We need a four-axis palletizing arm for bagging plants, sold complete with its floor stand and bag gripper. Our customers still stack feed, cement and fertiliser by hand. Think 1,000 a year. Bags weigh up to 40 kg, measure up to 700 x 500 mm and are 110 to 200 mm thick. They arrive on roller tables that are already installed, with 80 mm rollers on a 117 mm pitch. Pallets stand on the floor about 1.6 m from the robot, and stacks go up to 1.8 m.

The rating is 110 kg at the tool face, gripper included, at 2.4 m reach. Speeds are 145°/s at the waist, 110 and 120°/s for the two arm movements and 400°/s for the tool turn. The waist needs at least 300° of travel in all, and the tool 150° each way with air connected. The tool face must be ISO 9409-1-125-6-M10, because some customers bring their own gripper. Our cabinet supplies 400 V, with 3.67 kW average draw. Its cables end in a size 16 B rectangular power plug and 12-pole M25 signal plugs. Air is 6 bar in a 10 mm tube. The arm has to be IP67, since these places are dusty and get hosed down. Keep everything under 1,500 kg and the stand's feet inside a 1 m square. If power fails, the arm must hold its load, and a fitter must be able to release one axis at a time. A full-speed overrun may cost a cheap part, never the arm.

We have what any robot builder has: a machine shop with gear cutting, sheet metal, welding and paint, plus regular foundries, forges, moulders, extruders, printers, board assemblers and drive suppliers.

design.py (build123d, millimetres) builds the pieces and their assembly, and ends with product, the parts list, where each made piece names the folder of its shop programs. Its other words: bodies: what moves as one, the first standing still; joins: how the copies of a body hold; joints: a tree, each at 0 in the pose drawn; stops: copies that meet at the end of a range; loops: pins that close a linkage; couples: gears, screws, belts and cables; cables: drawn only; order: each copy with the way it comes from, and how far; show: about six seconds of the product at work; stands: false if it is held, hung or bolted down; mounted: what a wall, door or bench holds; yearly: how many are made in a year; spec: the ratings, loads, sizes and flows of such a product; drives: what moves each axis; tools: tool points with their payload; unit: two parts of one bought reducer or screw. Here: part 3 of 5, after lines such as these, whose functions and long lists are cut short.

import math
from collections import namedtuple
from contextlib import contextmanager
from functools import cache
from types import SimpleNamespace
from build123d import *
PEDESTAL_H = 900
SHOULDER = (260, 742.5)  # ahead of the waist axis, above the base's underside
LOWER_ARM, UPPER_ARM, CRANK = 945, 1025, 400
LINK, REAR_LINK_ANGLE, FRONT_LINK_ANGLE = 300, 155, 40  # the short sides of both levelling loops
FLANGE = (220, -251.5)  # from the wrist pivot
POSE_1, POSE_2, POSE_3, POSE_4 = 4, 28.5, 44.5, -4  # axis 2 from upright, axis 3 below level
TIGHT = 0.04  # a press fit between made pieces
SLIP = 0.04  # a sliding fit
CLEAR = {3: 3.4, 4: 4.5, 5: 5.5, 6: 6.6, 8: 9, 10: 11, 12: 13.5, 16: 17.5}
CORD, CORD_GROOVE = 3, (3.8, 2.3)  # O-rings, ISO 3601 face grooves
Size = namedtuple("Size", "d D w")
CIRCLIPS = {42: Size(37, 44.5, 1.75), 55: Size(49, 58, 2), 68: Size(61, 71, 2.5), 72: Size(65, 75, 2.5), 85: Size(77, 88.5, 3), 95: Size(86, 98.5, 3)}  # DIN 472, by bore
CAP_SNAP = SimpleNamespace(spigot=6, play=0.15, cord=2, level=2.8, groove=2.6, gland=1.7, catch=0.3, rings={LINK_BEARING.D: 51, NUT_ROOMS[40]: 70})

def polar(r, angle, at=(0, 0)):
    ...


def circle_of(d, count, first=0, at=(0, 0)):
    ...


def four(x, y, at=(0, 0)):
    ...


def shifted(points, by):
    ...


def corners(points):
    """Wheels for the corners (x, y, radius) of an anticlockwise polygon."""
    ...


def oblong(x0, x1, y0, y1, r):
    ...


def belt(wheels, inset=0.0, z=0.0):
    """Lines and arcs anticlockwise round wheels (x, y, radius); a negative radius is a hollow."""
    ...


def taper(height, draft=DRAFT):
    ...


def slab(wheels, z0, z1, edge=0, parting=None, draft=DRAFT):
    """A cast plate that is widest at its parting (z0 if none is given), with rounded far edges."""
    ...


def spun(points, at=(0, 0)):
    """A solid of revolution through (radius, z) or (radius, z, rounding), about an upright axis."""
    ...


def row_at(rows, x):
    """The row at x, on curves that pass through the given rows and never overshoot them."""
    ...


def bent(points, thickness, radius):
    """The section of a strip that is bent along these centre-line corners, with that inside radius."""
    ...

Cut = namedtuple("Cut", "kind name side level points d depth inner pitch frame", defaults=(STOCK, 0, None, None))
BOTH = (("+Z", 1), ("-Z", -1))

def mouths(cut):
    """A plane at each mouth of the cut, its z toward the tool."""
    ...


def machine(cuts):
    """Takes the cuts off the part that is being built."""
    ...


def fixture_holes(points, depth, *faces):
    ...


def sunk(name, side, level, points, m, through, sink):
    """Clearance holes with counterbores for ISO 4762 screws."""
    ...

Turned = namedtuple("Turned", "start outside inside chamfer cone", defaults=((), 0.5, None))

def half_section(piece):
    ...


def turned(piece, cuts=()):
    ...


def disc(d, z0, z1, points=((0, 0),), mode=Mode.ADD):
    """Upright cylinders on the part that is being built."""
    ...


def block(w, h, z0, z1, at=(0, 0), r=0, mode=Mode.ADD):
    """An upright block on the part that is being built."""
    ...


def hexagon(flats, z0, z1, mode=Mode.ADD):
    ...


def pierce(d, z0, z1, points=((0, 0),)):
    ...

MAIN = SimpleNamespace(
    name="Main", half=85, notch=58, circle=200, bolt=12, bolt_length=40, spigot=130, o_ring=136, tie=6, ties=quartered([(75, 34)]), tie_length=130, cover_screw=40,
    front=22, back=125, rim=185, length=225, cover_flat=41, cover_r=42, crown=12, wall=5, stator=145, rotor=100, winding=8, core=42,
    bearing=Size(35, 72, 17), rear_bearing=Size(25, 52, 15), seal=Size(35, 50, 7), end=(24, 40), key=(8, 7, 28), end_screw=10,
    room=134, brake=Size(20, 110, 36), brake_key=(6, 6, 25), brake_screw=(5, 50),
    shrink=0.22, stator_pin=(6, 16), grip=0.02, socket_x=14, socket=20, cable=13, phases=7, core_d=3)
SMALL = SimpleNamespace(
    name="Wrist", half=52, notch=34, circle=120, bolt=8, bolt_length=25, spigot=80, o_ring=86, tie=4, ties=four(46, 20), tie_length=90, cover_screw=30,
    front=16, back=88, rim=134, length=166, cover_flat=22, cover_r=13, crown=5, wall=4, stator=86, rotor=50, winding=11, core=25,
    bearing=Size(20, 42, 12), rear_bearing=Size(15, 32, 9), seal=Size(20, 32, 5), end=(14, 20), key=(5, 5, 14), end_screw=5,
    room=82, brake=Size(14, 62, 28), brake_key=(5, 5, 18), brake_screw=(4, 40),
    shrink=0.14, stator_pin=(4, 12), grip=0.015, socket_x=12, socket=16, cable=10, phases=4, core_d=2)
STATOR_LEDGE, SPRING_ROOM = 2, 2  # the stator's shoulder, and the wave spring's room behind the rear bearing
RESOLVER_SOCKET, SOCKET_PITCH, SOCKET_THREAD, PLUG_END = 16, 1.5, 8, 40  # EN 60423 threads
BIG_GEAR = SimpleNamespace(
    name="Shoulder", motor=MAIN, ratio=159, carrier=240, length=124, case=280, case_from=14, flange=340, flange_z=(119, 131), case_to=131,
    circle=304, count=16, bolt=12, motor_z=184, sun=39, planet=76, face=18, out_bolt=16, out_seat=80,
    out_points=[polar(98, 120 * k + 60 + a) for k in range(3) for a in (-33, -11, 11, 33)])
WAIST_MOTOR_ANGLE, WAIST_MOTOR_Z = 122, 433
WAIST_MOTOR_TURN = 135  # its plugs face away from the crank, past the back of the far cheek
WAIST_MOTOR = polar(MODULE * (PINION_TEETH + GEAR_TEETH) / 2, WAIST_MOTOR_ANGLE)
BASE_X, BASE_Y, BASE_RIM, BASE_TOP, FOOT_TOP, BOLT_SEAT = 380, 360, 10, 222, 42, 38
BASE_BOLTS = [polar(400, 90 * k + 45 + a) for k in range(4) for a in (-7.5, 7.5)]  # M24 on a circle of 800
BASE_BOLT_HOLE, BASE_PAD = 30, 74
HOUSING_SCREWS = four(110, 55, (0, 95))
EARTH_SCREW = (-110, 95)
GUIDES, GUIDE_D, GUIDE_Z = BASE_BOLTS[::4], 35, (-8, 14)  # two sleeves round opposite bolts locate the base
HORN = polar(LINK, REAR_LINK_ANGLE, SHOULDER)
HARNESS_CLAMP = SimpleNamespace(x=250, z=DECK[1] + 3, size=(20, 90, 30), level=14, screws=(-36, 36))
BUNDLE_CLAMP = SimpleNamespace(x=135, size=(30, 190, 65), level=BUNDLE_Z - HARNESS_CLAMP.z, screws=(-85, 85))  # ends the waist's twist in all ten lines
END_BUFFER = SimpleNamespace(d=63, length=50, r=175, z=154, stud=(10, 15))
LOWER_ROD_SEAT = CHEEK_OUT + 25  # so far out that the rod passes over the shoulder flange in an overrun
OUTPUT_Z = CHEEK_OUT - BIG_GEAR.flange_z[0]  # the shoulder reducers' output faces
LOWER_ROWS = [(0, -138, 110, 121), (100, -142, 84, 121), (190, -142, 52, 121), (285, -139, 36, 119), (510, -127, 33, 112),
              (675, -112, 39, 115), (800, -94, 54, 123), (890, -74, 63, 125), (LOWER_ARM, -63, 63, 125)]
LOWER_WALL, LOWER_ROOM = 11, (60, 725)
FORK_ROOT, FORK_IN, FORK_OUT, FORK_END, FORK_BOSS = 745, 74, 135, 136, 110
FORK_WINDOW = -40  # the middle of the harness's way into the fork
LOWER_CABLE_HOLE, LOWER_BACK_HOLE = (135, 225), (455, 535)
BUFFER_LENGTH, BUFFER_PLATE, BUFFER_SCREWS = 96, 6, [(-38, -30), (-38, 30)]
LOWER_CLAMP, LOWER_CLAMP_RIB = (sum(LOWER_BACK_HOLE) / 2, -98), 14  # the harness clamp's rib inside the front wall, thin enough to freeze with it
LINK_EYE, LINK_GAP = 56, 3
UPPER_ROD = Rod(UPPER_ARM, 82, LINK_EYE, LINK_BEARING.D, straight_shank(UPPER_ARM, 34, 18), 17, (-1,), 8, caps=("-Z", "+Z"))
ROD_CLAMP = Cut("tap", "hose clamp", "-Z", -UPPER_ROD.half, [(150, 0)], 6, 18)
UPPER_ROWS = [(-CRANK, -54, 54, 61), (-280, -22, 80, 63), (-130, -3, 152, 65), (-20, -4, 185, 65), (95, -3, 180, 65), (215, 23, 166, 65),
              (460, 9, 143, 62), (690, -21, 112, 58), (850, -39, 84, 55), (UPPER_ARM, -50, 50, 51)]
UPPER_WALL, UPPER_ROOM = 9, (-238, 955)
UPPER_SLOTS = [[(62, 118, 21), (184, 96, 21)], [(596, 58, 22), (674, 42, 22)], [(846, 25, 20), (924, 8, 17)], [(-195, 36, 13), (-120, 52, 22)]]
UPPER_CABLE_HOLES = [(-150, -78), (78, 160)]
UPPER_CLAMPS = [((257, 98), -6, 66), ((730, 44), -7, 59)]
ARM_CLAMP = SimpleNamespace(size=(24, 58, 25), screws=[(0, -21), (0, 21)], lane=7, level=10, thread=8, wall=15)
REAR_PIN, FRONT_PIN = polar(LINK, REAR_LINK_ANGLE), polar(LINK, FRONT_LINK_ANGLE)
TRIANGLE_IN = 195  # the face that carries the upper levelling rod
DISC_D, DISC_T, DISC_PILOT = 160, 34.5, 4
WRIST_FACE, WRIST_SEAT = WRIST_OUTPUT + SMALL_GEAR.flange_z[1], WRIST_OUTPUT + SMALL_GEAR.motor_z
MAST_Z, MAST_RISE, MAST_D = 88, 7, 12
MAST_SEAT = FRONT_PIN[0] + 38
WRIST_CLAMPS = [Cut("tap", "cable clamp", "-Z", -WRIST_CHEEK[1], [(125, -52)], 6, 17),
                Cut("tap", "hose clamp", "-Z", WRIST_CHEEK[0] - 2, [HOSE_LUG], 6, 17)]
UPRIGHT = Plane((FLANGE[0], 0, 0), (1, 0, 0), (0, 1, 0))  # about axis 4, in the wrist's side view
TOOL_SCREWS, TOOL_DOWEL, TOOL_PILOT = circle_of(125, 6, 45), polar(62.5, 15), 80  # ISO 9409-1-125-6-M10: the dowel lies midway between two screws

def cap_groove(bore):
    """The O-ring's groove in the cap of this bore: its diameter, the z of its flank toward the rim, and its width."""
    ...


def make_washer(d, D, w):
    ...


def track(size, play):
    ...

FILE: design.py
def make_outer_ring(size):
    face = (size.d + 3 * size.D) / 8 - 1
    with BuildPart() as ring:
        add(spun([(size.D / 2, 0), (size.D / 2, size.w), *track(size, 0.03)[::-1]]))
        for z in (0, size.w):
            pierce(2 * face, z - 0.6, z + 0.6)
    return ring.part


def make_seal(size):
    r, R, w = size.d / 2, size.D / 2, size.w
    with BuildPart() as seal:
        add(spun([(r + 1.5, 0), (R, 0), (R, w), (R - 1.5, w), (R - 1.5, 1.5), (r + 2.8, 1.5), (r + 1.5, w - 1), (r - 0.15, w - 1), (r - 0.15, w - 2)]))
    return seal.part


def make_o_ring(bore, cord=CORD):
    with BuildPart() as ring:
        Torus((bore + cord) / 2, cord / 2)
    return ring.part


def make_cap_ring(bore):
    """Stretched onto the cap of this bore, midway between its groove and its seat."""
    return make_o_ring(cap_groove(bore)[0] + CAP_SNAP.gland - CAP_SNAP.cord, CAP_SNAP.cord)


def make_oil_plug(size):
    with BuildPart() as plug:
        disc(size.d, -size.length, 0)
        disc(size.head, 0, size.collar)
        hexagon(size.key, -3, size.collar, Mode.SUBTRACT)
    return plug.part


def make_wave_spring(size, t=0.4):
    """It bears on the rear bearing's outer ring, and is drawn 0.2 higher than its room."""
    r, low, high = size.D / 2 - 0.5, -0.1, SPRING_ROOM + 0.1 - t
    with BuildPart() as spring:
        with BuildSketch(Plane.XZ):
            with BuildLine():
                for lift in (0, t):
                    ThreePointArc((-r - 0.1, low + lift), (0, high + lift), (r + 0.1, low + lift))
                for x in (-r - 0.1, r + 0.1):
                    Line((x, low), (x, low + t))
            make_face()
        extrude(amount=size.D, both=True)
        disc(2 * r, -1, SPRING_ROOM + 1, mode=Mode.INTERSECT)
        pierce(round(0.84 * size.D), -1, SPRING_ROOM + 1)
    return spring.part


def make_motor_socket(d):
    with BuildPart() as socket:
        disc(d, -SOCKET_THREAD, 0)
        disc(d + 4, 0, 2.5)
        hexagon(d + 1, 2.5, 6)
        disc(d - 2, 6, 16)
        block(2, 4, 8, 16, (0, d / 2 - 1), mode=Mode.SUBTRACT)  # keyway
    return socket.part


def make_motor_plug(d):
    with BuildPart() as plug:
        revolve(half_section(Turned(7, [(d + 5, 22), (d, PLUG_END)], chamfer=1.2)), Axis.Z)
        pierce(d - 2 - TIGHT, 7, 16)
        block(1.8, 3.6, 9, 16, (0, d / 2 - 1))  # key
    return plug.part


def make_buffer(b):
    """A polyurethane block on a steel plate."""
    start, top = 22 - BUFFER_LENGTH / 2, BUFFER_PLATE + b.height
    with BuildPart() as buffer:
        block(BUFFER_LENGTH, b.width, 0, BUFFER_PLATE, r=5)
        add(slab(oblong(start, BUFFER_LENGTH / 2 - 1, 2 - b.width / 2, b.width / 2 - 2, 10), BUFFER_PLATE, top + 1, draft=3))
        split(bisect_by=Plane(Pos(start, 0, top) * Rot(0, b.slope, 0)), keep=Keep.BOTTOM)
        fillet(buffer.faces().sort_by(Axis.Z).filter_by(lambda face: face.normal_at().Z > 0.9)[-1].edges(), 3)
        pierce(CLEAR[8], 0, BUFFER_PLATE, BUFFER_SCREWS)
    return buffer.part


def make_end_buffer():
    b = END_BUFFER
    return turned(Turned(-b.stud[1], [(b.stud[0], 0), (b.d, b.length)], chamfer=1))


# ---------------------------------------------------------------- connector housing
SHEET, SHEET_R = 2, 2.5
BOX_BACK, BOX_KNEE, BOX_Y, BOX_NECK, BOX_Z = -627, -455, 200, 140, (6, 201)  # its underside stays 4 above the base's pads
GASKET_T, GASKET_GAP, RIM_T, BOX_MOUTH = 3, 2, 5, (352, 160)  # the plate squeezes its gasket onto a rim that is welded to the box
BOX_END, BOX_H = BOX_BACK + SHEET + GASKET_GAP + RIM_T, BOX_Z[1] - BOX_Z[0] + 2 * SHEET
BOX_WALL = [(x, way * y) for way, order in ((-1, 1), (1, -1)) for x, y in [
    (BOX_END, BOX_Y - SHEET / 2), (BOX_KNEE, BOX_Y - SHEET / 2), (-BASE_X - SHEET / 2, BOX_NECK)][::order]]
BOX_WINDOW = (170, 110, 85)  # width, height, z of its middle
BOX_MID = sum(BOX_Z) / 2
# The connector plate: x toward the viewer, y up
PLATE_SCREWS = [(94 * i, 90 * j) for i in range(-2, 3) for j in (-1, 0, 1) if j or abs(i) == 2]
RIM_JIG = [Cut("tap", "plate screws", "+Z", RIM_T, PLATE_SCREWS, 5, RIM_T + 2, RIM_T + 4)]
POWER_AT, POWER_CUT, POWER_FLANGE = (135, 13), (36, 82), (44, 114)  # a rectangular connector of size 16 B
POWER_HOLES = four(16, 51.5)

POWER_SCREWS = shifted(POWER_HOLES, POWER_AT)
SIGNAL_AT, SIGNAL_D = [(150, -62), (108, -62)], 25
AIR_AT, AIR_D = (68, -62), 20
BUTTONS, BUTTON_D = [(x, 62) for x in (-140, -105, -70, -35)], 16
GUARD, GUARD_WELL = (172, 40, 15), 24  # each button lies 8 deep in a well that takes one finger
GUARD_AT = ((BUTTONS[0][0] + BUTTONS[-1][0]) / 2, BUTTONS[0][1])
GUARD_SCREWS = [(GUARD_AT[0] + way * 76, GUARD_AT[1]) for way in (1, -1)]
GUARD_JIG = [Cut("tap", "screws", "-Z", 0, GUARD_SCREWS, 4, 9)]
SOCKET_LID = SimpleNamespace(hinge=(0, 84, 12), length=125, t=7, slope=24)
EARTH_STUD, LUG_T, LUG_LENGTH = (80, -5), 1, 18
# Standoffs and earth stud are stud-welded to the inside, and need no hole. All that passes the plate has a flat seal or a sealing washer
BOARD_T, STANDOFF, STANDOFF_D, STANDOFF_THREAD = 1.6, 8, 6, 6
FLAT_SEAL, FLAT_SEAL_GAP, SEALING_WASHERS = 1.5, 1.25, {4: Size(4.3, 9, 0.8), 5: Size(5.3, 10, 1)}
PANEL_FACE, PANEL_COLLAR = SHEET + FLAT_SEAL_GAP, 6
MEASURING_BOARD, MEASURING_AT = (136, 100), (-96, -28)
BRAKE_BOARD, BRAKE_BOARD_AT = (64, 84), (12, -36)
BATTERY, BATTERY_AT = (58, 40, 20), (45, 52)
BATTERY_SCREWS = [(-36, 0), (36, 0)]
# Keyed headers, from the middle of their board
RESOLVER_HEADERS, LINE_HEADER, BATTERY_HEADER = {axis: (x, 40) for axis, x in zip((2, 4, 1, 3), (-39, -13, 13, 39))}, (18, -40), (44, -40)
BUTTON_HEADERS = {axis: (-21, 14 * axis - 35) for axis in range(1, 5)}
BRAKE_FEED_HEADER, BRAKE_HEADER = (20, -14), (20, 14)


def board_holes(size, at=(0, 0)):
    return four(size[0] / 2 - 5, size[1] / 2 - 5, at)


def make_housing_wall():
    with BuildPart() as wall:
        extrude(Pos(0, 0, BOX_Z[0]) * bent(BOX_WALL, SHEET, SHEET_R), BOX_Z[1] - BOX_Z[0], dir=(0, 0, 1))
        with BuildSketch(Plane.YZ.offset(-BASE_X)):
            with Locations((0, BOX_WINDOW[2])):
                RectangleRounded(*BOX_WINDOW[:2], 20)
            with Locations(*HOUSING_SCREWS):
                Circle(CLEAR[8] / 2)
            with Locations(EARTH_SCREW):
                Circle(CLEAR[5] / 2)
        extrude(amount=-SHEET, mode=Mode.SUBTRACT)
    return wall.part


def make_housing_lid():
    half = [(BOX_END, -BOX_Y), (BOX_KNEE + 0.4, -BOX_Y), (-BASE_X, -BOX_NECK - 0.5)]
    outline = half + [(x, -y) for x, y in half[::-1]]
    with BuildPart() as lid:
        extrude(Face(belt(corners([(x, y, 0.5 if x == BOX_END else SHEET + SHEET_R) for x, y in outline]))), SHEET, dir=(0, 0, 1))
    return lid.part


def mouth_frame(t):
    with BuildPart() as frame:
        block(2 * BOX_Y, BOX_H, 0, t, r=2)
        block(*BOX_MOUTH, 0, t, r=4, mode=Mode.SUBTRACT)
    return frame.part


def make_housing_rim():
    with BuildPart() as rim:
        add(mouth_frame(RIM_T))
        machine(RIM_JIG)
    return rim.part


def make_housing_gasket():
    with BuildPart() as gasket:
        add(mouth_frame(GASKET_T))
        pierce(CLEAR[5], 0, GASKET_T, PLATE_SCREWS)
    return gasket.part


def button_guard_blank():
    with BuildPart() as guard:
        block(*GUARD[:2], 0, GUARD[2], GUARD_AT, 8)
        pierce(GUARD_WELL, 0, GUARD[2], BUTTONS)
    return guard.part


def make_button_guard():
    with BuildPart() as guard:
        add(button_guard_blank())
        machine(GUARD_JIG)
    return guard.part


def make_connector_plate():
    with BuildPart() as plate:
        block(2 * BOX_Y, BOX_H, 0, SHEET, r=2)
        block(*POWER_CUT, 0, SHEET, POWER_AT, 3, Mode.SUBTRACT)
        for d, points in ((6, PLATE_SCREWS), (5.4, POWER_SCREWS), (SIGNAL_D + 0.4, SIGNAL_AT), (AIR_D + 0.4, [AIR_AT]), (BUTTON_D + 0.4, BUTTONS),
                          (CLEAR[4], GUARD_SCREWS)):
            pierce(d, 0, SHEET, points)
    return plate.part


def board(size):
    with BuildPart() as bare:
        block(*size, 0, BOARD_T)
        pierce(3.2, 0, BOARD_T, board_holes(size))
    return bare.part


def make_measuring_board():
    return board(MEASURING_BOARD)


def make_brake_release_board():
    return board(BRAKE_BOARD)


def make_battery():
    with BuildPart() as pack:
        block(*BATTERY[:2], 0, BATTERY[2], r=6)
        block(BATTERY[0] + 24, 14, 0, BOARD_T, r=3)
        pierce(3.4, 0, BOARD_T, BATTERY_SCREWS)
    return pack.part


def make_standoff():
    with BuildPart() as post:
        disc(STANDOFF_D, 0, STANDOFF)
        pierce(3, STANDOFF - STANDOFF_THREAD, STANDOFF)
    return post.part


def make_socket_gasket():
    with BuildPart() as gasket:
        block(*POWER_FLANGE, 0, FLAT_SEAL, r=4)
        block(*POWER_CUT, 0, FLAT_SEAL, r=3, mode=Mode.SUBTRACT)
        pierce(CLEAR[4], 0, FLAT_SEAL, POWER_HOLES)
    return gasket.part


def make_panel_seal(d):
    return make_washer(d, d + PANEL_COLLAR, FLAT_SEAL)


def make_clinch_nut(m, shank, body):
    with BuildPart() as nut:
        disc(shank, -0.9, 0)
        disc(body, 0, 2)
        pierce(m, -1, 2)
    return nut.part


def make_power_socket():
    with BuildPart() as socket:
        block(*POWER_FLANGE, 0, 4, r=4)
        block(POWER_FLANGE[0] - 1, 93, 4, 26, r=5)
        block(POWER_CUT[0] - 2, POWER_CUT[1] - 4, -14, 36, r=2)
        pierce(CLEAR[4], 0, 4, POWER_HOLES)
        extrude(Plane.YZ * Face(belt([(48, 8, 4), (*SOCKET_LID.hinge[1:], 4)])), 8, both=True)
        with Locations(SOCKET_LID.hinge):
            Cylinder(2, POWER_FLANGE[0], rotation=(0, 90, 0))
    return socket.part


def make_socket_lid():
    """The power socket's flap, which lies on the plug; z runs from its hinge to its tip."""
    with BuildPart() as lid:
        block(POWER_FLANGE[0], SOCKET_LID.t, -4, SOCKET_LID.length, r=2)
        block(17, SOCKET_LID.t, -4, 9, mode=Mode.SUBTRACT)
        across(4, POWER_FLANGE[0], 0, Mode.SUBTRACT)
    return lid.part


def make_power_plug():
    with BuildPart() as hood:
        add(slab(oblong(-21.5, 21.5, -46.5, 46.5, 8), 26, 84, 5, draft=2))
        disc(34, 84, 112)
        block(POWER_CUT[0] - 2 - TIGHT, POWER_CUT[1] - 4 - TIGHT, 26, 36, r=2, mode=Mode.SUBTRACT)
    return hood.part


def make_bulkhead(d, out, behind, bore=0):
    """A round panel part: its collar outside, and a thread of d behind for its nut."""
    with BuildPart() as part:
        disc(d + PANEL_COLLAR, 0, 3)
        disc(d, -behind, 0)
        disc(d - 3, 3, out)
        if bore:
            pierce(bore, -behind, out)
    return part.part


def make_signal_plug():
    with BuildPart() as plug:
        add(spun([(0, 6), (14, 6), (14, 26), (12, 28), (12, 54), (8, 62), (0, 62)]))
        pierce(SIGNAL_D - 3 - TIGHT, 6, 18)
    return plug.part


# ---------------------------------------------------------------- harness fittings
RESOLVER_CABLE, CLAW_CABLE, HOSE, AIR_TUBE, LEAD = 7, 7, 10, 6, 3
HARNESS_R = 26  # ten cables stand in a ring in the cable tube, at these angles
POWER_WAYS, RESOLVER_WAYS = {1: -162, 2: 126, 3: -90, 4: 18}, {1: 162, 2: 90, 3: -126, 4: 54}
HARNESS = {**dict.fromkeys(POWER_WAYS.values(), MAIN.cable), POWER_WAYS[4]: SMALL.cable, **dict.fromkeys(RESOLVER_WAYS.values(), RESOLVER_CABLE), -18: HOSE, -54: CLAW_CABLE}
ARM_LANES = {54: -21, 18: -8, -18: 8, -54: 21}  # four go on through the arms, side by side
BUNDLE_LANES = {-162: -71, 162: -58, 126: -45, 90: -32, **ARM_LANES, -90: 45, -126: 58}


def in_window(angle):
    """y and z of a cable in the housing's window."""
    x, y = polar(HARNESS_R, angle)
    return round(2.2 * y), round(BOX_WINDOW[2] - 1.4 * x)


def make_cable_entry():
    """z runs from the base's face into the housing, x toward the viewer."""
    w, h, middle = BOX_WINDOW
    with BuildPart() as entry:
        block(w + 3, h + 3, -3, 0, (0, middle), 21.5)
        block(w, h, 0, SHEET, (0, middle), 20)
        block(w + 14, h + 14, SHEET, 12, (0, middle), 27)
        for angle, d in HARNESS.items():
            y, z = in_window(angle)
            pierce(d, -3, 12, [(-y, z)])
    return entry.part


def row_clamp(c, hole, lanes):
    with BuildPart() as clamp:
        block(*c.size[:2], 0, c.size[2], r=3)
        pierce(hole, 0, c.size[2], [(0, y) for y in c.screws])
        for angle, lane in lanes.items():
            with Locations((0, -lane, c.level)):
                Cylinder(HARNESS[angle] / 2, c.size[0], rotation=(0, 90, 0), mode=Mode.SUBTRACT)
    return clamp.part


def make_harness_clamp():
    return row_clamp(HARNESS_CLAMP, CLEAR[6], ARM_LANES)


def make_bundle_clamp():
    return row_clamp(BUNDLE_CLAMP, CLEAR[8], BUNDLE_LANES)


TWIN_CLAMP = SimpleNamespace(size=(30, 36, 26), screws=[(0, 0)], lane=10, level=13)


def pair_clamp(c, hole):
    """DIN 3015: two halves that close on a thick and a thin line, which run along x."""
    with BuildPart() as clamp:
        block(*c.size[:2], 0, c.size[2], r=3)
        pierce(hole, 0, c.size[2], c.screws)
        for way, d in ((1, SMALL.cable), (-1, RESOLVER_CABLE)):
            with Locations((0, way * c.lane, c.level)):
                Cylinder(d / 2, c.size[0], rotation=(0, 90, 0), mode=Mode.SUBTRACT)
    return clamp.part


def make_twin_clamp():
    return pair_clamp(TWIN_CLAMP, CLEAR[6])


def make_arm_clamp():
    """Its screws come through the arm's wall, and draw the tapped plate on its far half."""
    c = ARM_CLAMP
    with BuildPart() as clamp:
        add(pair_clamp(c, 8))
        pierce(CLEAR[8], 0, c.size[2] - c.thread, c.screws)
    return clamp.part


def wall_opening(rows, span, half, wall, back=False):
    """Outline, place and wall of a cored opening in the underside of an arm, or in its back."""
    a, m, b = (Vector(x, row_at(rows, x)[2] - wall if back else row_at(rows, x)[1]) for x in (span[0], sum(span) / 2, span[1]))
    sag = m.Y - (a + b).Y / 2
    middle, length = (a + b) / 2 + Vector(0, (wall + sag) / 2), (b - a).X / 2 - 0.5
    return oblong(-length, length, -half, half, 16), Plane(middle, b - a, (b - a).cross(Vector(0, 0, 1))).location, wall + math.ceil(abs(sag))


def side_opening(slot, way):
    z = row_at(UPPER_ROWS, (slot[0][0] + slot[1][0]) / 2)[3] - UPPER_WALL / 2
    return [(x, way * y, r - taper(z, 1)) for x, y, r in slot], Pos(0, 0, way * z) * Rot(90 - 90 * way, 0, 0), UPPER_WALL + (way < 0) * 2


# A rubber edge guard lines each cored opening that the harness passes, or a hand on its way to the clamp.
EDGE_GUARDS = {
    "Shoulder edge guard": wall_opening(LOWER_ROWS, LOWER_CABLE_HOLE, 45, LOWER_WALL),
    "Back edge guard": wall_opening(LOWER_ROWS, LOWER_BACK_HOLE, 55, LOWER_WALL, True),
    "Fork edge guard": (oblong(-31.4, 31.4, -45, 45, 16), Plane.YZ.offset((LOWER_ROOM[1] + FORK_ROOT) / 2).location * Pos(FORK_WINDOW, 0), FORK_ROOT - LOWER_ROOM[1]),
    "Elbow edge guard": wall_opening(UPPER_ROWS, UPPER_CABLE_HOLES[1], 40, UPPER_WALL),
    "Hose edge guard": side_opening(UPPER_SLOTS[0], 1), "Wrist edge guard": side_opening(UPPER_SLOTS[2], -1)}


def make_edge_guard(name, lip=1.2, t=3):
    outline, _, wall = EDGE_GUARDS[name]
    with BuildPart() as guard:
        extrude(Face(belt(outline)), wall / 2, both=True)
        for way in (1, -1):
            extrude(Face(belt(outline, -lip, way * wall / 2)), 2, dir=(0, 0, way))
        extrude(Face(belt(outline, t)), wall, both=True, mode=Mode.SUBTRACT)
    return guard.part


def make_earth_lug(m, length):
    with BuildPart() as lug:
        extrude(Face(belt([(0, 0, m), (0, length - 3, m / 2)])), LUG_T, dir=(0, 0, 1))
        block(m + 1, length / 2, 0, 5, (0, 0.75 * length))
        pierce(m + 0.3, 0, LUG_T)
    return lug.part


def make_earth_stud():
    with BuildPart() as stud:
        add(spun([(0, 0), (2.5, 0), (2.5, 11.4), (1.9, 12), (0, 12)]))
    return stud.part


# ---------------------------------------------------------------- hose mast
MAST_REACH, MAST_DROP, MAST_BEND, MAST_THREAD = 594, 205, 30, 32
MAST_KNEE = (MAST_REACH, round((MAST_REACH - 70) * math.tan(math.radians(MAST_RISE))))
MAST_PATH = [(-17, 0), (70, 0), MAST_KNEE, (MAST_REACH, MAST_KNEE[1] - MAST_DROP)]
MAST_SLEEVE, HOLDER_EYE = (24, 168), 27


def make_hose_mast():
    with BuildPart() as mast:
        with BuildLine() as path:
            FilletPolyline(*MAST_PATH, radius=MAST_BEND)
        with BuildSketch(Plane.YZ.offset(MAST_PATH[0][0])):
            Circle(MAST_D / 2)
        sweep(path=path.line)
    return mast.part


def make_hose_holder():
    """A rubber sleeve with an eye for the hose."""
    with BuildPart() as holder:
        disc(MAST_SLEEVE[0], -6, MAST_SLEEVE[1])
        disc(40, -6, 14, [(-HOLDER_EYE, 0)])
        pierce(28, -6, 14, [(-HOLDER_EYE, 0)])
        pierce(MAST_D - 0.4, 0, MAST_SLEEVE[1])
    return holder.part


def make_cable_tie():
    with BuildPart() as tie:
        block(39, 2 * UPPER_ROD.half + HOSE + 5, -4, 4, (0, -HOSE / 2 - 1), 5.5)
        block(8, 8, -5, 5, (23, 6))
        block(36, 2 * UPPER_ROD.half + HOSE + 2, -5, 5, (0, -HOSE / 2 - 1), 4, Mode.SUBTRACT)
    return tie.part


# ---------------------------------------------------------------- pedestal
TOP_PLATE, TOP_T, TOP_HOLE = 756, 30, 320
TOP_SEAT = TOP_T - 2  # the seats of the base's pads are milled in one plane after welding
POST, POST_WALL, POST_R, POST_AT = 150, 5, 10, 297
ANCHOR_PLATE, ANCHOR_T, ANCHOR_HOLES = 250, 15, four(100, 100)
POST_LENGTH, RAIL_LENGTH, RAIL_W = PEDESTAL_H - TOP_SEAT - ANCHOR_T, 2 * POST_AT - POST, 100
PEDESTAL_FIXTURE = fixture_holes(four(205, 205), TOP_T + 1, ("+Z", TOP_T))
PEDESTAL_CUTS = [Cut("face", "pad seats", "+Z", TOP_SEAT, BASE_BOLTS, BASE_PAD + 6, TOP_T - TOP_SEAT),
                 Cut("bore", "guide sleeves", "+Z", TOP_SEAT, GUIDES, GUIDE_D, -GUIDE_Z[0])]
PEDESTAL_JIG = [Cut("tap", "base bolts", "+Z", TOP_SEAT, BASE_BOLTS, 24, TOP_SEAT + 7, TOP_SEAT + 12)]
POST_JIG = [Cut("drill", "vent", "-Y", -POST / 2, [(-37, POST_LENGTH - 115)], 20, POST_WALL + 1)]
RAIL_JIG = [Cut("drill", "vent", "-Y", -POST / 2, [(0, RAIL_LENGTH / 2)], 8, POST_WALL + 1)]
VENT_COLLAR = Turned(0, [(44, 10)], [(POST_JIG[0].d, 10)], 1)


def make_pedestal_plate():
    with BuildPart() as plate:
        block(TOP_PLATE, TOP_PLATE, 0, TOP_T, r=10)
        pierce(TOP_HOLE, 0, TOP_T)
        machine(PEDESTAL_FIXTURE + PEDESTAL_CUTS + PEDESTAL_JIG)
    return plate.part


def box_tube(width, length, cuts):
    with BuildPart() as tube:
        with BuildSketch():
            RectangleRounded(width, POST, POST_R)
            RectangleRounded(width - 2 * POST_WALL, POST - 2 * POST_WALL, POST_R - POST_WALL, mode=Mode.SUBTRACT)
        extrude(amount=length)
        machine(cuts)
    return tube.part


def make_pedestal_leg():
    return box_tube(POST, POST_LENGTH, POST_JIG)


def make_pedestal_rail():
    return box_tube(RAIL_W, RAIL_LENGTH, RAIL_JIG)


def make_vent_collar():
    return turned(VENT_COLLAR)


def make_anchor_plate():
    with BuildPart() as plate:
        block(ANCHOR_PLATE, ANCHOR_PLATE, 0, ANCHOR_T, r=15)
        pierce(22, 0, ANCHOR_T, ANCHOR_HOLES)
    return plate.part


# ---------------------------------------------------------------- claw
# From the middle of the tool face: x along the bag, z up. The near half is drawn; the far half is the same, turned round.
ADAPTER_T, CLAW_PLATE = 30, (250, 450, 12)
BEAM_W, BEAM_H, BEAM_LENGTH, BEAM_X = 40, 80, 880, 105  # slot-8 profile
SLOT = SimpleNamespace(mouth=8.2, lip=4.5, width=20, depth=12)
BEAM_TOP = -ADAPTER_T - CLAW_PLATE[2]
BEAM_CORES = [(0, -20), (0, 20)]
BEAM_SCREWS = four(BEAM_X, 195) + four(BEAM_X, 65)
END_T, END_HOLES = 5, [(-24, 25), (24, 25)]
CARRIER_T, CARRIER_W, CARRIER_EAR = 4, 150, (56, 36)
EAR_GAP, EAR_SCREW = 4, BEAM_H / 2 + BEAM_CORES[0][1]  # a thick washer lies behind each ear, at the height of the beam's lower slot
CARRIER_X = BEAM_X + BEAM_W / 2 + EAR_GAP + CARRIER_T / 2
CARRIER_PATH = [(-CARRIER_X, CARRIER_EAR[1]), (-CARRIER_X, -CARRIER_T / 2), (CARRIER_X, -CARRIER_T / 2), (CARRIER_X, CARRIER_EAR[1])]
CARRIER_WINDOW = (130, 124)
PILLOW = SimpleNamespace(height=36.5, length=140, width=38, foot=16, holes=105, hole=13, bearing=Size(25, 52, 30), collar=Size(25, 35, 10))  # UCP205
JAW_Y, JAW_Z = -305, BEAM_TOP - BEAM_H - CARRIER_T - PILLOW.height
JAW_SLOPE, JAW_OPEN = 33, 35
ARM_X, ARM_T = 160, 20
ARM_OUTLINE = [(0, 0, 38), (68, 2, -28), (212, 36, 6), (206, 46, 10), (50, 20, 46)]  # x down the slope
BAR, BAR_LENGTH, BARS, BAR_TOP = (30, 20), 740, (100, 197), 30
FINGER, FINGER_R, FINGER_PITCH, FINGER_COUNT = (20, 12), 24, 117, 7
FINGER_Y = BAR_TOP - BAR[1] - FINGER[1] / 2
FINGER_KNEE = (265, FINGER_Y)
FINGER_HEEL = polar(235, -90, FINGER_KNEE)
FINGER_PATH = [(BARS[0] - 16, FINGER_Y), FINGER_KNEE, FINGER_HEEL, polar(350, JAW_SLOPE - 180, FINGER_HEEL)]
FINGERS = [FINGER_PITCH * (k - FINGER_COUNT // 2) for k in range(FINGER_COUNT)]
LEVER, LEVER_X, LEVER_T, CLEVIS_PIN, CROSS_PIN = 100, 36, 15, 16, 10
JAW_CYLINDER = SimpleNamespace(bore=80, side=96, rod=20, eye=36, body=114, span=295, stroke=60, fork=45, clevis=32)  # ISO 21287
LEVER_PIN, CYLINDER_TILT = (JAW_Y, JAW_Z + LEVER), JAW_OPEN / 2  # shut, the lever stands upright; half open, square to the cylinder
CYLINDER_PIN = polar(JAW_CYLINDER.span, -CYLINDER_TILT, LEVER_PIN)
FOOT_T, FOOT_SCREWS, FOOT_DROP = 19, (-38, 38), CYLINDER_PIN[1] - BEAM_TOP  # from the plate's underside, over the cylinder's pin
PAD_AT, PAD_CYLINDER = (56, 168), SimpleNamespace(
    body=(54, 120, 186), bore=40, rod=16, guide=20, stroke=150, plate=10, rods=[(0, -43), (0, 43)], screws=[(0, -26), (0, 26)])
PAD_Z = BEAM_TOP - PAD_CYLINDER.body[2] - 8 - PAD_CYLINDER.plate
PAD_LENGTH, PAD_PATH = 280, [(-80, 16), (-60, -SHEET / 2), (60, -SHEET / 2), (80, 16)]
FACING = (PAD_LENGTH - 6, 112, 5)
# A strip between each pad and its slide, turned down past both ends of the bag; lug: where the pad's screws pass it
END_GUIDE = SimpleNamespace(t=5, width=40, inside=365, drop=72, lug=(36, 80))
PAD_SEAT = PAD_Z - END_GUIDE.t
VALVE, VALVE_AT, VALVE_SCREWS, TUBE_WAY = (56, 96, 30), (-58, 132), [(-20, -36), (-20, 36)], (20, 108)
GAUGE_AT, REGULATOR_SCREWS = (70, 36), [(-14, -42), (14, -42)]  # on the end plate

ADAPTER = Turned(-ADAPTER_T, [(DISC_D, 0), (TOOL_PILOT - SLIP, 6)], [(50, 6)], 0.8)
# The finished claw goes onto two dowels; a straight driver reaches its four screws from below, beside the cylinders
ADAPTER_SCREWS, ADAPTER_DOWELS, ADAPTER_SINK = circle_of(140, 2) + circle_of(140, 2, 70), circle_of(125, 2, 135), 11
ADAPTER_CUTS = [*sunk("tool screws", "-Z", -ADAPTER_T, TOOL_SCREWS, 10, ADAPTER_T + 1, ADAPTER_SINK),
                Cut("tap", "plate screws", "-Z", -ADAPTER_T, ADAPTER_SCREWS, 10, 22, ADAPTER_T + 1), Cut("ream", "dowel", "+Z", 0, [TOOL_DOWEL], 10, 12),
                Cut("ream", "plate dowels", "-Z", -ADAPTER_T, ADAPTER_DOWELS, 10, 12)]
CLAW_CLAMP = (BEAM_X, 0)  # the hose loop ends close to axis 4
CLAW_PLATE_JIG = [Cut("tap", "foot screws", "+Z", CLAW_PLATE[2], [(way * LEVER_X, way * (CYLINDER_PIN[0] + y)) for y in FOOT_SCREWS for way in (1, -1)],
                      8, CLAW_PLATE[2] + 3, CLAW_PLATE[2] + 5),
                  Cut("tap", "hose clamp", "+Z", CLAW_PLATE[2], [CLAW_CLAMP], 6, CLAW_PLATE[2] + 3, CLAW_PLATE[2] + 5),
                  Cut("ream", "dowels", "+Z", CLAW_PLATE[2], ADAPTER_DOWELS, 10.03, CLAW_PLATE[2] + 2)]
BEAM_JIG = [Cut("tap", "end screws", side, way * BEAM_LENGTH / 2, BEAM_CORES, 8, 20) for side, way in BOTH]
LEVER_SEAT, LEVER_SEAT_HALF = 32, 20  # the shaft is thicker round the lever's cross pin, which carries the whole jaw
ROCKING_SHAFT = Turned(-ARM_X - ARM_T / 2 - 2, [(PILLOW.bearing.d - SLIP, -LEVER_X - LEVER_SEAT_HALF), (LEVER_SEAT - SLIP, LEVER_SEAT_HALF - LEVER_X),
                                                (PILLOW.bearing.d - SLIP, ARM_X + ARM_T / 2 + 2)], chamfer=1)
BAR_JIG = [Cut("tap", "finger screws", "-Y", -BAR[1] / 2, [(0, z) for z in FINGERS], 8, BAR[1] + 3, BAR[1] + 5),
           Cut("drill", "arm screws", "-Y", -BAR[1] / 2, [(0, -ARM_X), (0, ARM_X)], CLEAR[8], BAR[1] + 1)]
FINGER_JIG = [Cut("drill", "screws", "+Y", FINGER_Y + FINGER[1] / 2, [(x, 0) for x in BARS], CLEAR[8], FINGER[1] + 1)]
CROSS_PIN_SEAT = CROSS_PIN - 0.02  # the pins are tight in the shaft
ROCKING_SHAFT_JIG = [Cut("ream", "arm pins", "-X", -PILLOW.bearing.d / 2, [(0, -ARM_X), (0, ARM_X)], CROSS_PIN_SEAT, PILLOW.bearing.d + 2),
                     Cut("ream", "lever pin", "-X", -LEVER_SEAT / 2, [(0, -LEVER_X)], CROSS_PIN_SEAT, LEVER_SEAT + 2)]
JAW_ARM_JIG = [Cut("ream", "cross pin", "-X", -ARM_OUTLINE[0][2], [(0, ARM_T / 2)], CROSS_PIN, 64),
               Cut("ream", "shaft", "+Z", ARM_T, [(0, 0)], PILLOW.bearing.d, ARM_T + 2),
               Cut("tap", "bar screws", "-Y", BAR_TOP, [(x, ARM_T / 2) for x in BARS], 8, 17)]
LEVER_EYE = polar(LEVER, 90 + JAW_SLOPE)
LEVER_HUB = 55
LEVER_BORE = Cut("bore", "shaft", "+Z", LEVER_T, [(0, 0)], LEVER_SEAT, LEVER_T + 1, LEVER_SEAT - 3)
JAW_LEVER_JIG = [Cut("ream", "cross pin", "+X", LEVER_HUB / 2 + 3, [(0, LEVER_T / 2)], CROSS_PIN, LEVER_HUB + 11),
                 Cut("ream", "clevis pin", "+Z", LEVER_T, [LEVER_EYE], CLEVIS_PIN, LEVER_T + 2)]


def make_claw_adapter():
    return turned(ADAPTER, ADAPTER_CUTS)


def claw_plate_blank():
    half = shifted(PAD_CYLINDER.screws, PAD_AT)
    with BuildPart() as plate:
        block(*CLAW_PLATE[:2], 0, CLAW_PLATE[2], r=10)
        pierce(50, 0, CLAW_PLATE[2], [(0, 0), TUBE_WAY])
        pierce(12, 0, CLAW_PLATE[2], [(way * x, way * y) for x, y in shifted(PAD_CYLINDER.rods, PAD_AT) for way in (1, -1)])
        pierce(CLEAR[10], 0, CLAW_PLATE[2], ADAPTER_SCREWS)
        pierce(CLEAR[8], 0, CLAW_PLATE[2], BEAM_SCREWS + half + [(-x, -y) for x, y in half] + shifted(VALVE_SCREWS, VALVE_AT))
    return plate.part


def make_claw_plate():
    with BuildPart() as plate:
        add(claw_plate_blank())
        machine(CLAW_PLATE_JIG)
    return plate.part


def beam_section():
    """A 40 x 80 profile with six slots."""
    m, w = SLOT.mouth / 2, SLOT.width / 2
    half = [(m, 1), (m, -SLOT.lip), (w, -SLOT.lip), (w, -SLOT.lip - 2), (m, -SLOT.depth)]
    slots = [Location((way * BEAM_W / 2, y), -way * 90) for way in (1, -1) for _, y in BEAM_CORES] + [Location((0, BEAM_H / 2), 0), Location((0, -BEAM_H / 2), 180)]
    with BuildSketch() as section:
        RectangleRounded(BEAM_W, BEAM_H, 3)
        with Locations(*slots):
            Polygon(*half[::-1], *[(-x, y) for x, y in half], align=None, mode=Mode.SUBTRACT)
        with Locations(*BEAM_CORES):
            Circle(3.4, mode=Mode.SUBTRACT)
        RectangleRounded(35, 16, 2, mode=Mode.SUBTRACT)
    return section.face()


def make_claw_beam():
    section = beam_section()
    with BuildPart() as profile:
        extrude(section, BEAM_LENGTH / 2, both=True)
        machine(BEAM_JIG)
    return profile.part


def make_slot_nut():
    with BuildPart() as nut:
        with BuildSketch(Plane.XZ):
            Polygon((-8, 0), (-8, -3), (-4, -7), (4, -7), (8, -3), (8, 0), (3.9, 0), (3.9, 4), (-3.9, 4), (-3.9, 0), align=None)
        extrude(amount=11, both=True)
        pierce(8, -7, 4)
    return nut.part


def make_end_plate():
    with BuildPart() as plate:
        block(2 * BEAM_X + BEAM_W, BEAM_H, 0, END_T, r=4)
        pierce(CLEAR[8], 0, END_T, four(BEAM_X, BEAM_CORES[1][1]))
        pierce(CLEAR[5], 0, END_T, shifted(REGULATOR_SCREWS, (GAUGE_AT[0] - 14, GAUGE_AT[1])))
        pierce(12, 0, END_T, END_HOLES)
    return plate.part


def make_bearing_carrier():
    with BuildPart() as carrier:
        extrude(Plane.XZ * bent(CARRIER_PATH, CARRIER_T, CARRIER_T), CARRIER_EAR[0] / 2, both=True)
        block(2 * BEAM_X + BEAM_W - 4, CARRIER_W, -CARRIER_T, 0, r=5)
        block(*CARRIER_WINDOW, -CARRIER_T, 0, r=10, mode=Mode.SUBTRACT)
        pierce(CLEAR[8], -CARRIER_T, 0, four(BEAM_X, PILLOW.holes / 2))
        across(CLEAR[8], 2 * CARRIER_X + CARRIER_T, EAR_SCREW, Mode.SUBTRACT)
    return carrier.part


def make_pillow_block():
    """The housing and the outer ring; z along the shaft, y toward the foot."""
    size = PILLOW.bearing
    with BuildPart() as housing:
        block(PILLOW.length, PILLOW.foot, -PILLOW.width / 2, PILLOW.width / 2, (0, PILLOW.height - PILLOW.foot / 2), 3)
        extrude(Face(belt([(0, 0, 35), (36, 28, 4), (-36, 28, 4)])), 13, both=True)
        add(Pos(0, 0, -size.w / 2) * spun([(0, 0), *track(size, 0.03), (0, size.w)]), mode=Mode.SUBTRACT)
        machine([Cut("drill", "screws", "+Y", PILLOW.height, [(way * PILLOW.holes / 2, 0) for way in (1, -1)], PILLOW.hole, PILLOW.foot + 1)])
    return housing.part


SET_SCREW = Plane((PILLOW.collar.D / 2, 0, PILLOW.bearing.w + PILLOW.collar.w / 2), (0, 1, 0), (1, 0, 0)).location


def make_pillow_block_ring():
    size, collar = PILLOW.bearing, PILLOW.collar
    with BuildPart() as ring:
        add(spun([(0, 0), *track(size, 0), (0, size.w)]))
        disc(collar.D, size.w, size.w + collar.w)
        pierce(size.d, 0, size.w + collar.w)
        with Locations(SET_SCREW):
            Cylinder(3, collar.d, mode=Mode.SUBTRACT)
    return ring.part


def make_rocking_shaft():
    return turned(ROCKING_SHAFT, ROCKING_SHAFT_JIG)


def make_jaw_arm():
    with BuildPart() as arm:
        extrude(Face(belt(ARM_OUTLINE)), ARM_T, dir=(0, 0, 1))
        machine(JAW_ARM_JIG)
    return arm.part


LEVER_OUTLINE = [(0, 0, LEVER_HUB / 2), (*LEVER_EYE, 16)]


def make_jaw_lever():
    with BuildPart() as lever:
        extrude(Face(belt(LEVER_OUTLINE)), LEVER_T, dir=(0, 0, 1))
        machine([LEVER_BORE, *JAW_LEVER_JIG])
    return lever.part


def make_finger_bar():
    with BuildPart() as bar:
        Box(*BAR, BAR_LENGTH)
        machine(BAR_JIG)
    return bar.part


def make_finger():
    with BuildPart() as finger:
        extrude(bent(FINGER_PATH, FINGER[1], FINGER_R), FINGER[0] / 2, both=True)
        machine(FINGER_JIG)
    return finger.part


def make_clamp_pad():
    with BuildPart() as pad:
        extrude(Plane.YZ * bent(PAD_PATH, SHEET, SHEET_R), PAD_LENGTH / 2, both=True)
        pierce(CLEAR[8], -SHEET, 0, shifted(PAD_CYLINDER.screws, (PAD_AT[0], 0)))
    return pad.part


def make_pad_facing():
    with BuildPart() as facing:
        block(*FACING[:2], 0, FACING[2], r=6)
        pierce(18, 0, FACING[2], shifted(PAD_CYLINDER.screws, (PAD_AT[0], 0)))
    return facing.part


def make_end_guide():
    g, x = END_GUIDE, END_GUIDE.inside + END_GUIDE.t / 2
    path = [(-x, -g.drop), (-x, -g.t / 2), (x, -g.t / 2), (x, -g.drop)]
    with BuildPart() as guide:
        extrude(Plane.XZ.offset(-g.width / 2) * bent(path, g.t, 2 * g.t), g.width, dir=(0, -1, 0))
        fillet(guide.edges().filter_by(Axis.X).group_by(Axis.Z)[0], 12)  # no sharp corner meets a bag
        block(*g.lug, -g.t, 0, (PAD_AT[0], 0), 8)
        pierce(CLEAR[8], -g.t, 0, shifted(PAD_CYLINDER.screws, (PAD_AT[0], 0)))
    return guide.part


def across(d, length, z, mode=Mode.ADD):
    """A cylinder along X on the part that is being built."""
    with Locations((0, 0, z)):
        Cylinder(d / 2, length, rotation=(0, 90, 0), mode=mode)


PISTON, CYLINDER_CAP = 20, 17
PISTON_Z = JAW_CYLINDER.eye + JAW_CYLINDER.body - CYLINDER_CAP  # its front, with the jaw shut
SWITCH_X, SWITCH_INSET = 20, 16  # a switch lies over the piston at each end of its stroke


def make_jaw_cylinder():
    """z runs from the rear pin to the rod; the rear fork is ISO 15552 AB6."""
    c = JAW_CYLINDER
    with BuildPart() as barrel:
        block(c.fork, 32, 0, c.eye)
        across(32, c.fork, 0)
        block(ARM_T + 1, 34, -17, 29, mode=Mode.SUBTRACT)
        across(CLEVIS_PIN, c.fork, 0, Mode.SUBTRACT)
        block(c.side - 5, c.side - 5, c.eye, c.eye + c.body, r=12)
        for z in (c.eye, PISTON_Z):
            block(c.side, c.side, z, z + CYLINDER_CAP, r=6)
        pierce(c.bore, PISTON_Z - PISTON - c.stroke, PISTON_Z)
        pierce(c.rod + 0.1, PISTON_Z, c.eye + c.body)
    return barrel.part


def make_jaw_piston_rod():
    c = JAW_CYLINDER
    with BuildPart() as rod:
        disc(c.bore - 0.1, PISTON_Z - PISTON, PISTON_Z)
        disc(c.rod, PISTON_Z, c.span - 50)
        block(c.clevis, 32, c.span - 64, c.span + 19, r=3)
        block(LEVER_T + 0.6, 34, c.span - 32, c.span + 19, mode=Mode.SUBTRACT)
        across(CLEVIS_PIN, c.clevis, c.span, Mode.SUBTRACT)
    return rod.part


CLIP_Z = -1.6


def make_clevis_pin(width):
    with BuildPart() as pin:
        revolve(half_section(Turned(-5, [(CLEVIS_PIN - SLIP, width), (22, width + 3)])), Axis.Z)
        pierce(CLEVIS_PIN, CLIP_Z - 0.03, CLIP_Z + 1.33)
        disc(12, CLIP_Z - 1, 0)
    return pin.part


def make_pin_clip():
    """DIN 6799 12."""
    with BuildPart() as clip:
        disc(23, 0, 1.3)
        pierce(12, 0, 1.3)
        block(12, 10.2, 0, 1.3, (6, 0), mode=Mode.SUBTRACT)
    return clip.part


FOOT_OUTLINE = [(0, FOOT_DROP, 16), (28, -FOOT_T - 5, -5), (46, 3 - FOOT_T, 3), (46, -3, 3), (-46, -3, 3), (-46, 3 - FOOT_T, 3), (-21, -FOOT_T - 5, -5)]
FOOT_JIG = [Cut("drill", "screws", "+Y", 0, [(x, ARM_T / 2) for x in FOOT_SCREWS], CLEAR[8], FOOT_T + 1),
            Cut("ream", "pin", "+Z", ARM_T, [(0, FOOT_DROP)], CLEVIS_PIN, ARM_T + 2)]


def make_cylinder_foot():
    with BuildPart() as foot:
        extrude(Face(belt(FOOT_OUTLINE)), ARM_T, dir=(0, 0, 1))
        machine(FOOT_JIG)
    return foot.part


def make_pad_cylinder():
    c = PAD_CYLINDER
    with BuildPart() as body:
        block(*c.body[:2], -c.body[2], 0, r=4)
        pierce(c.bore, -24 - c.stroke, -10)
        pierce(c.rod + 0.1, -c.body[2], -30)
        pierce(c.guide + 0.1, -c.body[2], -3, c.rods)
        pierce(8, -16, 0, c.screws)
    return body.part


def make_pad_slide():
    c, low = PAD_CYLINDER, PAD_Z - BEAM_TOP
    with BuildPart() as slide:
        block(c.body[0] - 4, c.body[1] - 2, low, low + c.plate, r=4)
        disc(c.bore - 0.1, -24, -10)
        disc(c.rod, low, -20)
        disc(c.guide, low, -4, c.rods)
        pierce(8, low, low + c.plate, c.screws)
    return slide.part


def make_valve_block():
    with BuildPart() as valves:
        block(*VALVE[:2], 0, 20, r=2)
        for y in (-24, 24):
            block(VALVE[0] - 4, 40, 20, VALVE[2], (0, y), 3)
        pierce(8, 0, 16, VALVE_SCREWS)
    return valves.part


def make_cylinder_switch():
    with BuildPart() as switch:
        block(8, 30, 0, 6, r=1)
    return switch.part


def make_air_regulator():
    """z runs out from the end plate, through the middle of the gauge."""
    with BuildPart() as regulator:
        block(50, 84, 0, 36, (-14, -14), 5)
        disc(20, 36, 42)
        add(spun([(0, 42), (36, 42, 4), (36, 66, 2), (33, 66), (33, 64), (0, 64)]))
        with Locations((-14, 38, 18)):
            Cylinder(9, 22, rotation=(90, 0, 0))
        pierce(5, 0, 12, shifted(REGULATOR_SCREWS, (-14, 0)))
    return regulator.part


# ---------------------------------------------------------------- where each copy lies, in the order of assembly
PLACES, BODIES, JOINS, ORDER = {}, {"base": []}, [], []
BENCHES, MOTOR_PLUGS = [ORDER], []
FLIP = Rot(180, 0, 0)
ROBOT, GROUND = Pos(0, 0, PEDESTAL_H), Rot(0, 0, -POSE_1)
BASE = ROBOT * GROUND
ELBOW = polar(LOWER_ARM, 90 - POSE_2, SHOULDER)
WRIST = polar(UPPER_ARM, -POSE_3, ELBOW)
CRANK_PIN, TAIL_PIN = polar(CRANK, 180 - POSE_3, SHOULDER), polar(CRANK, 180 - POSE_3, ELBOW)
ROD_OFFSET = LINK_GAP + LINK_EYE / 2


def side(at, angle=0, z=0):
    """A place in the side view."""
    return ROBOT * Rot(90, 0, 0) * Pos(*at, z) * Rot(0, 0, angle)


AT_LOWER, AT_CRANK, AT_UPPER = side(SHOULDER, 90 - POSE_2), side(SHOULDER, 180 - POSE_3), side(ELBOW, -POSE_3)
AT_TRIANGLE, AT_WRIST = side(ELBOW), side(WRIST)
AT_DRIVE_ROD, AT_LOWER_ROD = side(CRANK_PIN, 90 - POSE_2), side(HORN, 90 - POSE_2, LOWER_ROD_SEAT + ROD_OFFSET)

AT_UPPER_ROD = side(polar(LINK, FRONT_LINK_ANGLE, ELBOW), -POSE_3, TRIANGLE_IN - ROD_OFFSET)
AXIS_4 = AT_WRIST * UPRIGHT.location
CLAW = AXIS_4 * Pos(0, 0, FLANGE[1]) * Rot(0, 0, POSE_4)
HALVES = {"near": CLAW, "far": CLAW * Rot(0, 0, 180)}
PANEL = BASE * Plane((BOX_BACK + SHEET, 0, BOX_MID), (0, -1, 0), (-1, 0, 0)).location
EARTH_LUGS = [PANEL * Pos(*EARTH_STUD) * FLIP, PANEL * Pos(-EARTH_SCREW[0], EARTH_SCREW[1] - BOX_MID, BOX_BACK + BASE_X + 2 * SHEET)]
MAST = AT_WRIST * Pos(MAST_SEAT, FRONT_PIN[1], MAST_Z)
HOLDER = MAST * Pos(*MAST_PATH[-1]) * Rot(-90, 0, 0)
END_PLATE = Plane((0, -BEAM_LENGTH / 2, BEAM_TOP - BEAM_H / 2), (1, 0, 0), (0, -1, 0)).location
REGULATOR = CLAW * END_PLATE * Pos(*GAUGE_AT, END_T)
JAW = Plane((0, JAW_Y, JAW_Z), (0, -1, 0), (-1, 0, 0)).location * Rot(0, 0, -JAW_SLOPE)
CYLINDER = Pos(LEVER_X, *CYLINDER_PIN) * Rot(90 - CYLINDER_TILT, 0, 0)
SHUT_SWITCH, OPEN_SWITCH = (CYLINDER * Pos(x, 2.5 - JAW_CYLINDER.side / 2, z) * Rot(90, 0, turn) for x, z, turn in (
    (-SWITCH_X, PISTON_Z - SWITCH_INSET, 0), (SWITCH_X, PISTON_Z - PISTON - JAW_CYLINDER.stroke + SWITCH_INSET, 180)))
SHOULDERS = {2: side(SHOULDER, 0, -OUTPUT_Z) * Rot(0, 180, 0), 3: side(SHOULDER, 0, OUTPUT_Z)}
MOTORS = {1: ROBOT * Pos(*WAIST_MOTOR, WAIST_MOTOR_Z) * Rot(0, 0, WAIST_MOTOR_TURN), 2: SHOULDERS[2] * Pos(0, 0, BIG_GEAR.motor_z),
          3: SHOULDERS[3] * Pos(0, 0, BIG_GEAR.motor_z), 4: AXIS_4 * Pos(0, 0, WRIST_SEAT) * Rot(0, 0, 180)}

# Cable clamps: the lines run along their x
LOWER_ARM_CLAMP = AT_LOWER * Pos(*LOWER_CLAMP) * Rot(-90, 0, 0)
ARM_CLAMPS = [AT_UPPER * Pos(*at, z - ARM_CLAMP.wall) * Rot(0, 0, angle) * FLIP for at, angle, z in UPPER_CLAMPS]
TWIN_CLAMPS = {"cheek": ("wrist", AT_WRIST * mouths(WRIST_CLAMPS[0])[0].location), "horn": ("wrist", AT_WRIST * mouths(WRIST_CLAMPS[1])[0].location),
               "rod": ("upper rod", AT_UPPER_ROD * mouths(ROD_CLAMP)[0].location), "claw": ("claw", CLAW * Pos(*CLAW_CLAMP, -ADAPTER_T) * Rot(0, 0, -90))}


def point(at, *xyz):
    return [round(v, 4) for v in (at * Pos(*xyz or (0, 0, 0))).position]


def heading(at, way=(0, 0, 1)):
    return [round(v, 6) for v in (at * Pos(*way)).position - at.position]


def on(at, points, z, turn=Location()):
    return [at * Pos(x, y, z) * turn for x, y in points]


def place(piece, body, *places):
    known = PLACES.setdefault(piece, [])
    names = [f"{piece}-{len(known) + k + 1}" for k in range(len(places))]
    known += places
    BODIES.setdefault(body, []).extend(names)
    return names


def step(names, at, way=(0, 0, 1), travel=150, **words):
    BENCHES[-1].append({"put": names, "from": heading(at, way), "travel": travel, **words} if BENCHES[-1] else {"put": names})


def fit(piece, body, *places, way=(0, 0, 1), travel=150, **joins):
    """Places copies and brings them in along their own axis; press="Frame-1" joins them to that copy."""
    names = place(piece, body, *places)
    step(names, places[0], way, travel)
    JOINS.extend([name, other, how] for name in names for how, other in joins.items())
    return names[0]


def screws(m, length, body, places, deep=60):
    fit(f"Screw M{m}x{length}", body, *places, travel=length + deep)


@contextmanager
def bench(name, at, way=(0, 0, 1), travel=300):
    """What is built aside and then put in as one."""
    BENCHES.append([])
    yield
    steps = BENCHES.pop()
    BENCHES[-1].append({"group": name, "steps": steps})
    step([f"@{name}"], at, way, travel)


BACK = (0, 0, -1)


def bearing(number, at, inner_body, outer_body, way=(0, 0, 1), shaft=None, housing=None):
    rings = place(f"Bearing {number} inner", inner_body, at) + place(f"Bearing {number} outer", outer_body, at)
    step(rings, at, way)
    JOINS.extend([ring, seat, "press"] for ring, seat in zip(rings, (shaft, housing)) if seat)
    return rings[0]


def taper_pair(number, size, seal, at, cup, mouth, inner_body, outer_body, housing):
    """Two taper roller bearings back to back against circlips; mouth: the ends that take a seal."""
    clip, ends = CIRCLIPS[size.D], {1: at, -1: at * FLIP}
    for end in list(ends.values())[:1 if cup < clip.w else 2]:
        fit(f"Circlip {size.D}", outer_body, end * Pos(0, 0, cup - clip.w), snap=housing)
    for way, end in ends.items():
        bearing(number, end * Pos(0, 0, cup), inner_body, outer_body, housing=housing)
        for z in [z * way for z in mouth if z * way > 0]:
            fit(f"Seal {seal.d}x{seal.D}", outer_body, end * Pos(0, 0, z) * FLIP, way=BACK, press=housing)


def o_ring(bore, body, face):
    """Lays a ring into its groove; the face's z points out of the groove."""
    fit(f"O-ring {bore}", body, face * Pos(0, 0, -CORD_GROOVE[1] / 2), travel=200)


def push_cap(piece, body, at, pivot, housing):
    """The cap takes its O-ring on the bench, and is pushed in with it."""
    with bench(f"{pivot} cap", at, travel=150):
        cap = fit(piece, body, at)
        ring = fit(f"{piece} O-ring", body, at * Pos(0, 0, -CAP_SNAP.level), way=BACK, travel=20, snap=cap)
    JOINS.append([ring, housing, "snap"])


def in_holes(at, cut, z=0):
    """A place at each mouth of a piece's cut."""
    return [at * mouth.location * Pos(0, 0, z) for mouth in mouths(cut)]


def edge_guards(body, at, arm, *names):
    for name in names:
        fit(f"{name} edge guard", body, at * EDGE_GUARDS[f"{name} edge guard"][1], travel=260, snap=arm)


def twin_clamp(name):
    body, at = TWIN_CLAMPS[name]
    fit("Twin clamp", body, at, travel=40)
    screws(6, 40, body, [at * Pos(0, 0, TWIN_CLAMP.size[2])])


def build_pedestal():
    spots = [GROUND * Rot(0, 0, 90 * k) * Pos(-POST_AT, -POST_AT) for k in range(4)]
    fit("Anchor plate", "base", *spots)
    fit("Pedestal leg", "base", *[at * Pos(0, 0, ANCHOR_T) for at in spots])
    rail = Pos(POST / 2, (RAIL_W - POST) / 2 + POST_R, PEDESTAL_H - TOP_SEAT - POST / 2) * Plane.YZ.location
    fit("Pedestal rail", "base", *[at * rail for at in spots], way=(0, 1, 0), travel=200)
    top = fit("Pedestal plate", "base", BASE * Pos(0, 0, -TOP_SEAT))
    for k in range(1, 5):  # MAG fillet welds
        leg, rail = f"Pedestal leg-{k}", f"Pedestal rail-{k}"
        JOINS.extend([*pair, "weld"] for pair in ((leg, f"Anchor plate-{k}"), (rail, leg), (rail, f"Pedestal leg-{k % 4 + 1}"), (top, leg)))
        fit("Vent collar", "base", *in_holes(PLACES["Pedestal leg"][k - 1], POST_JIG[0]), weld=leg)
    fit("Guide sleeve", "base", *on(BASE, GUIDES, 0), press=top)
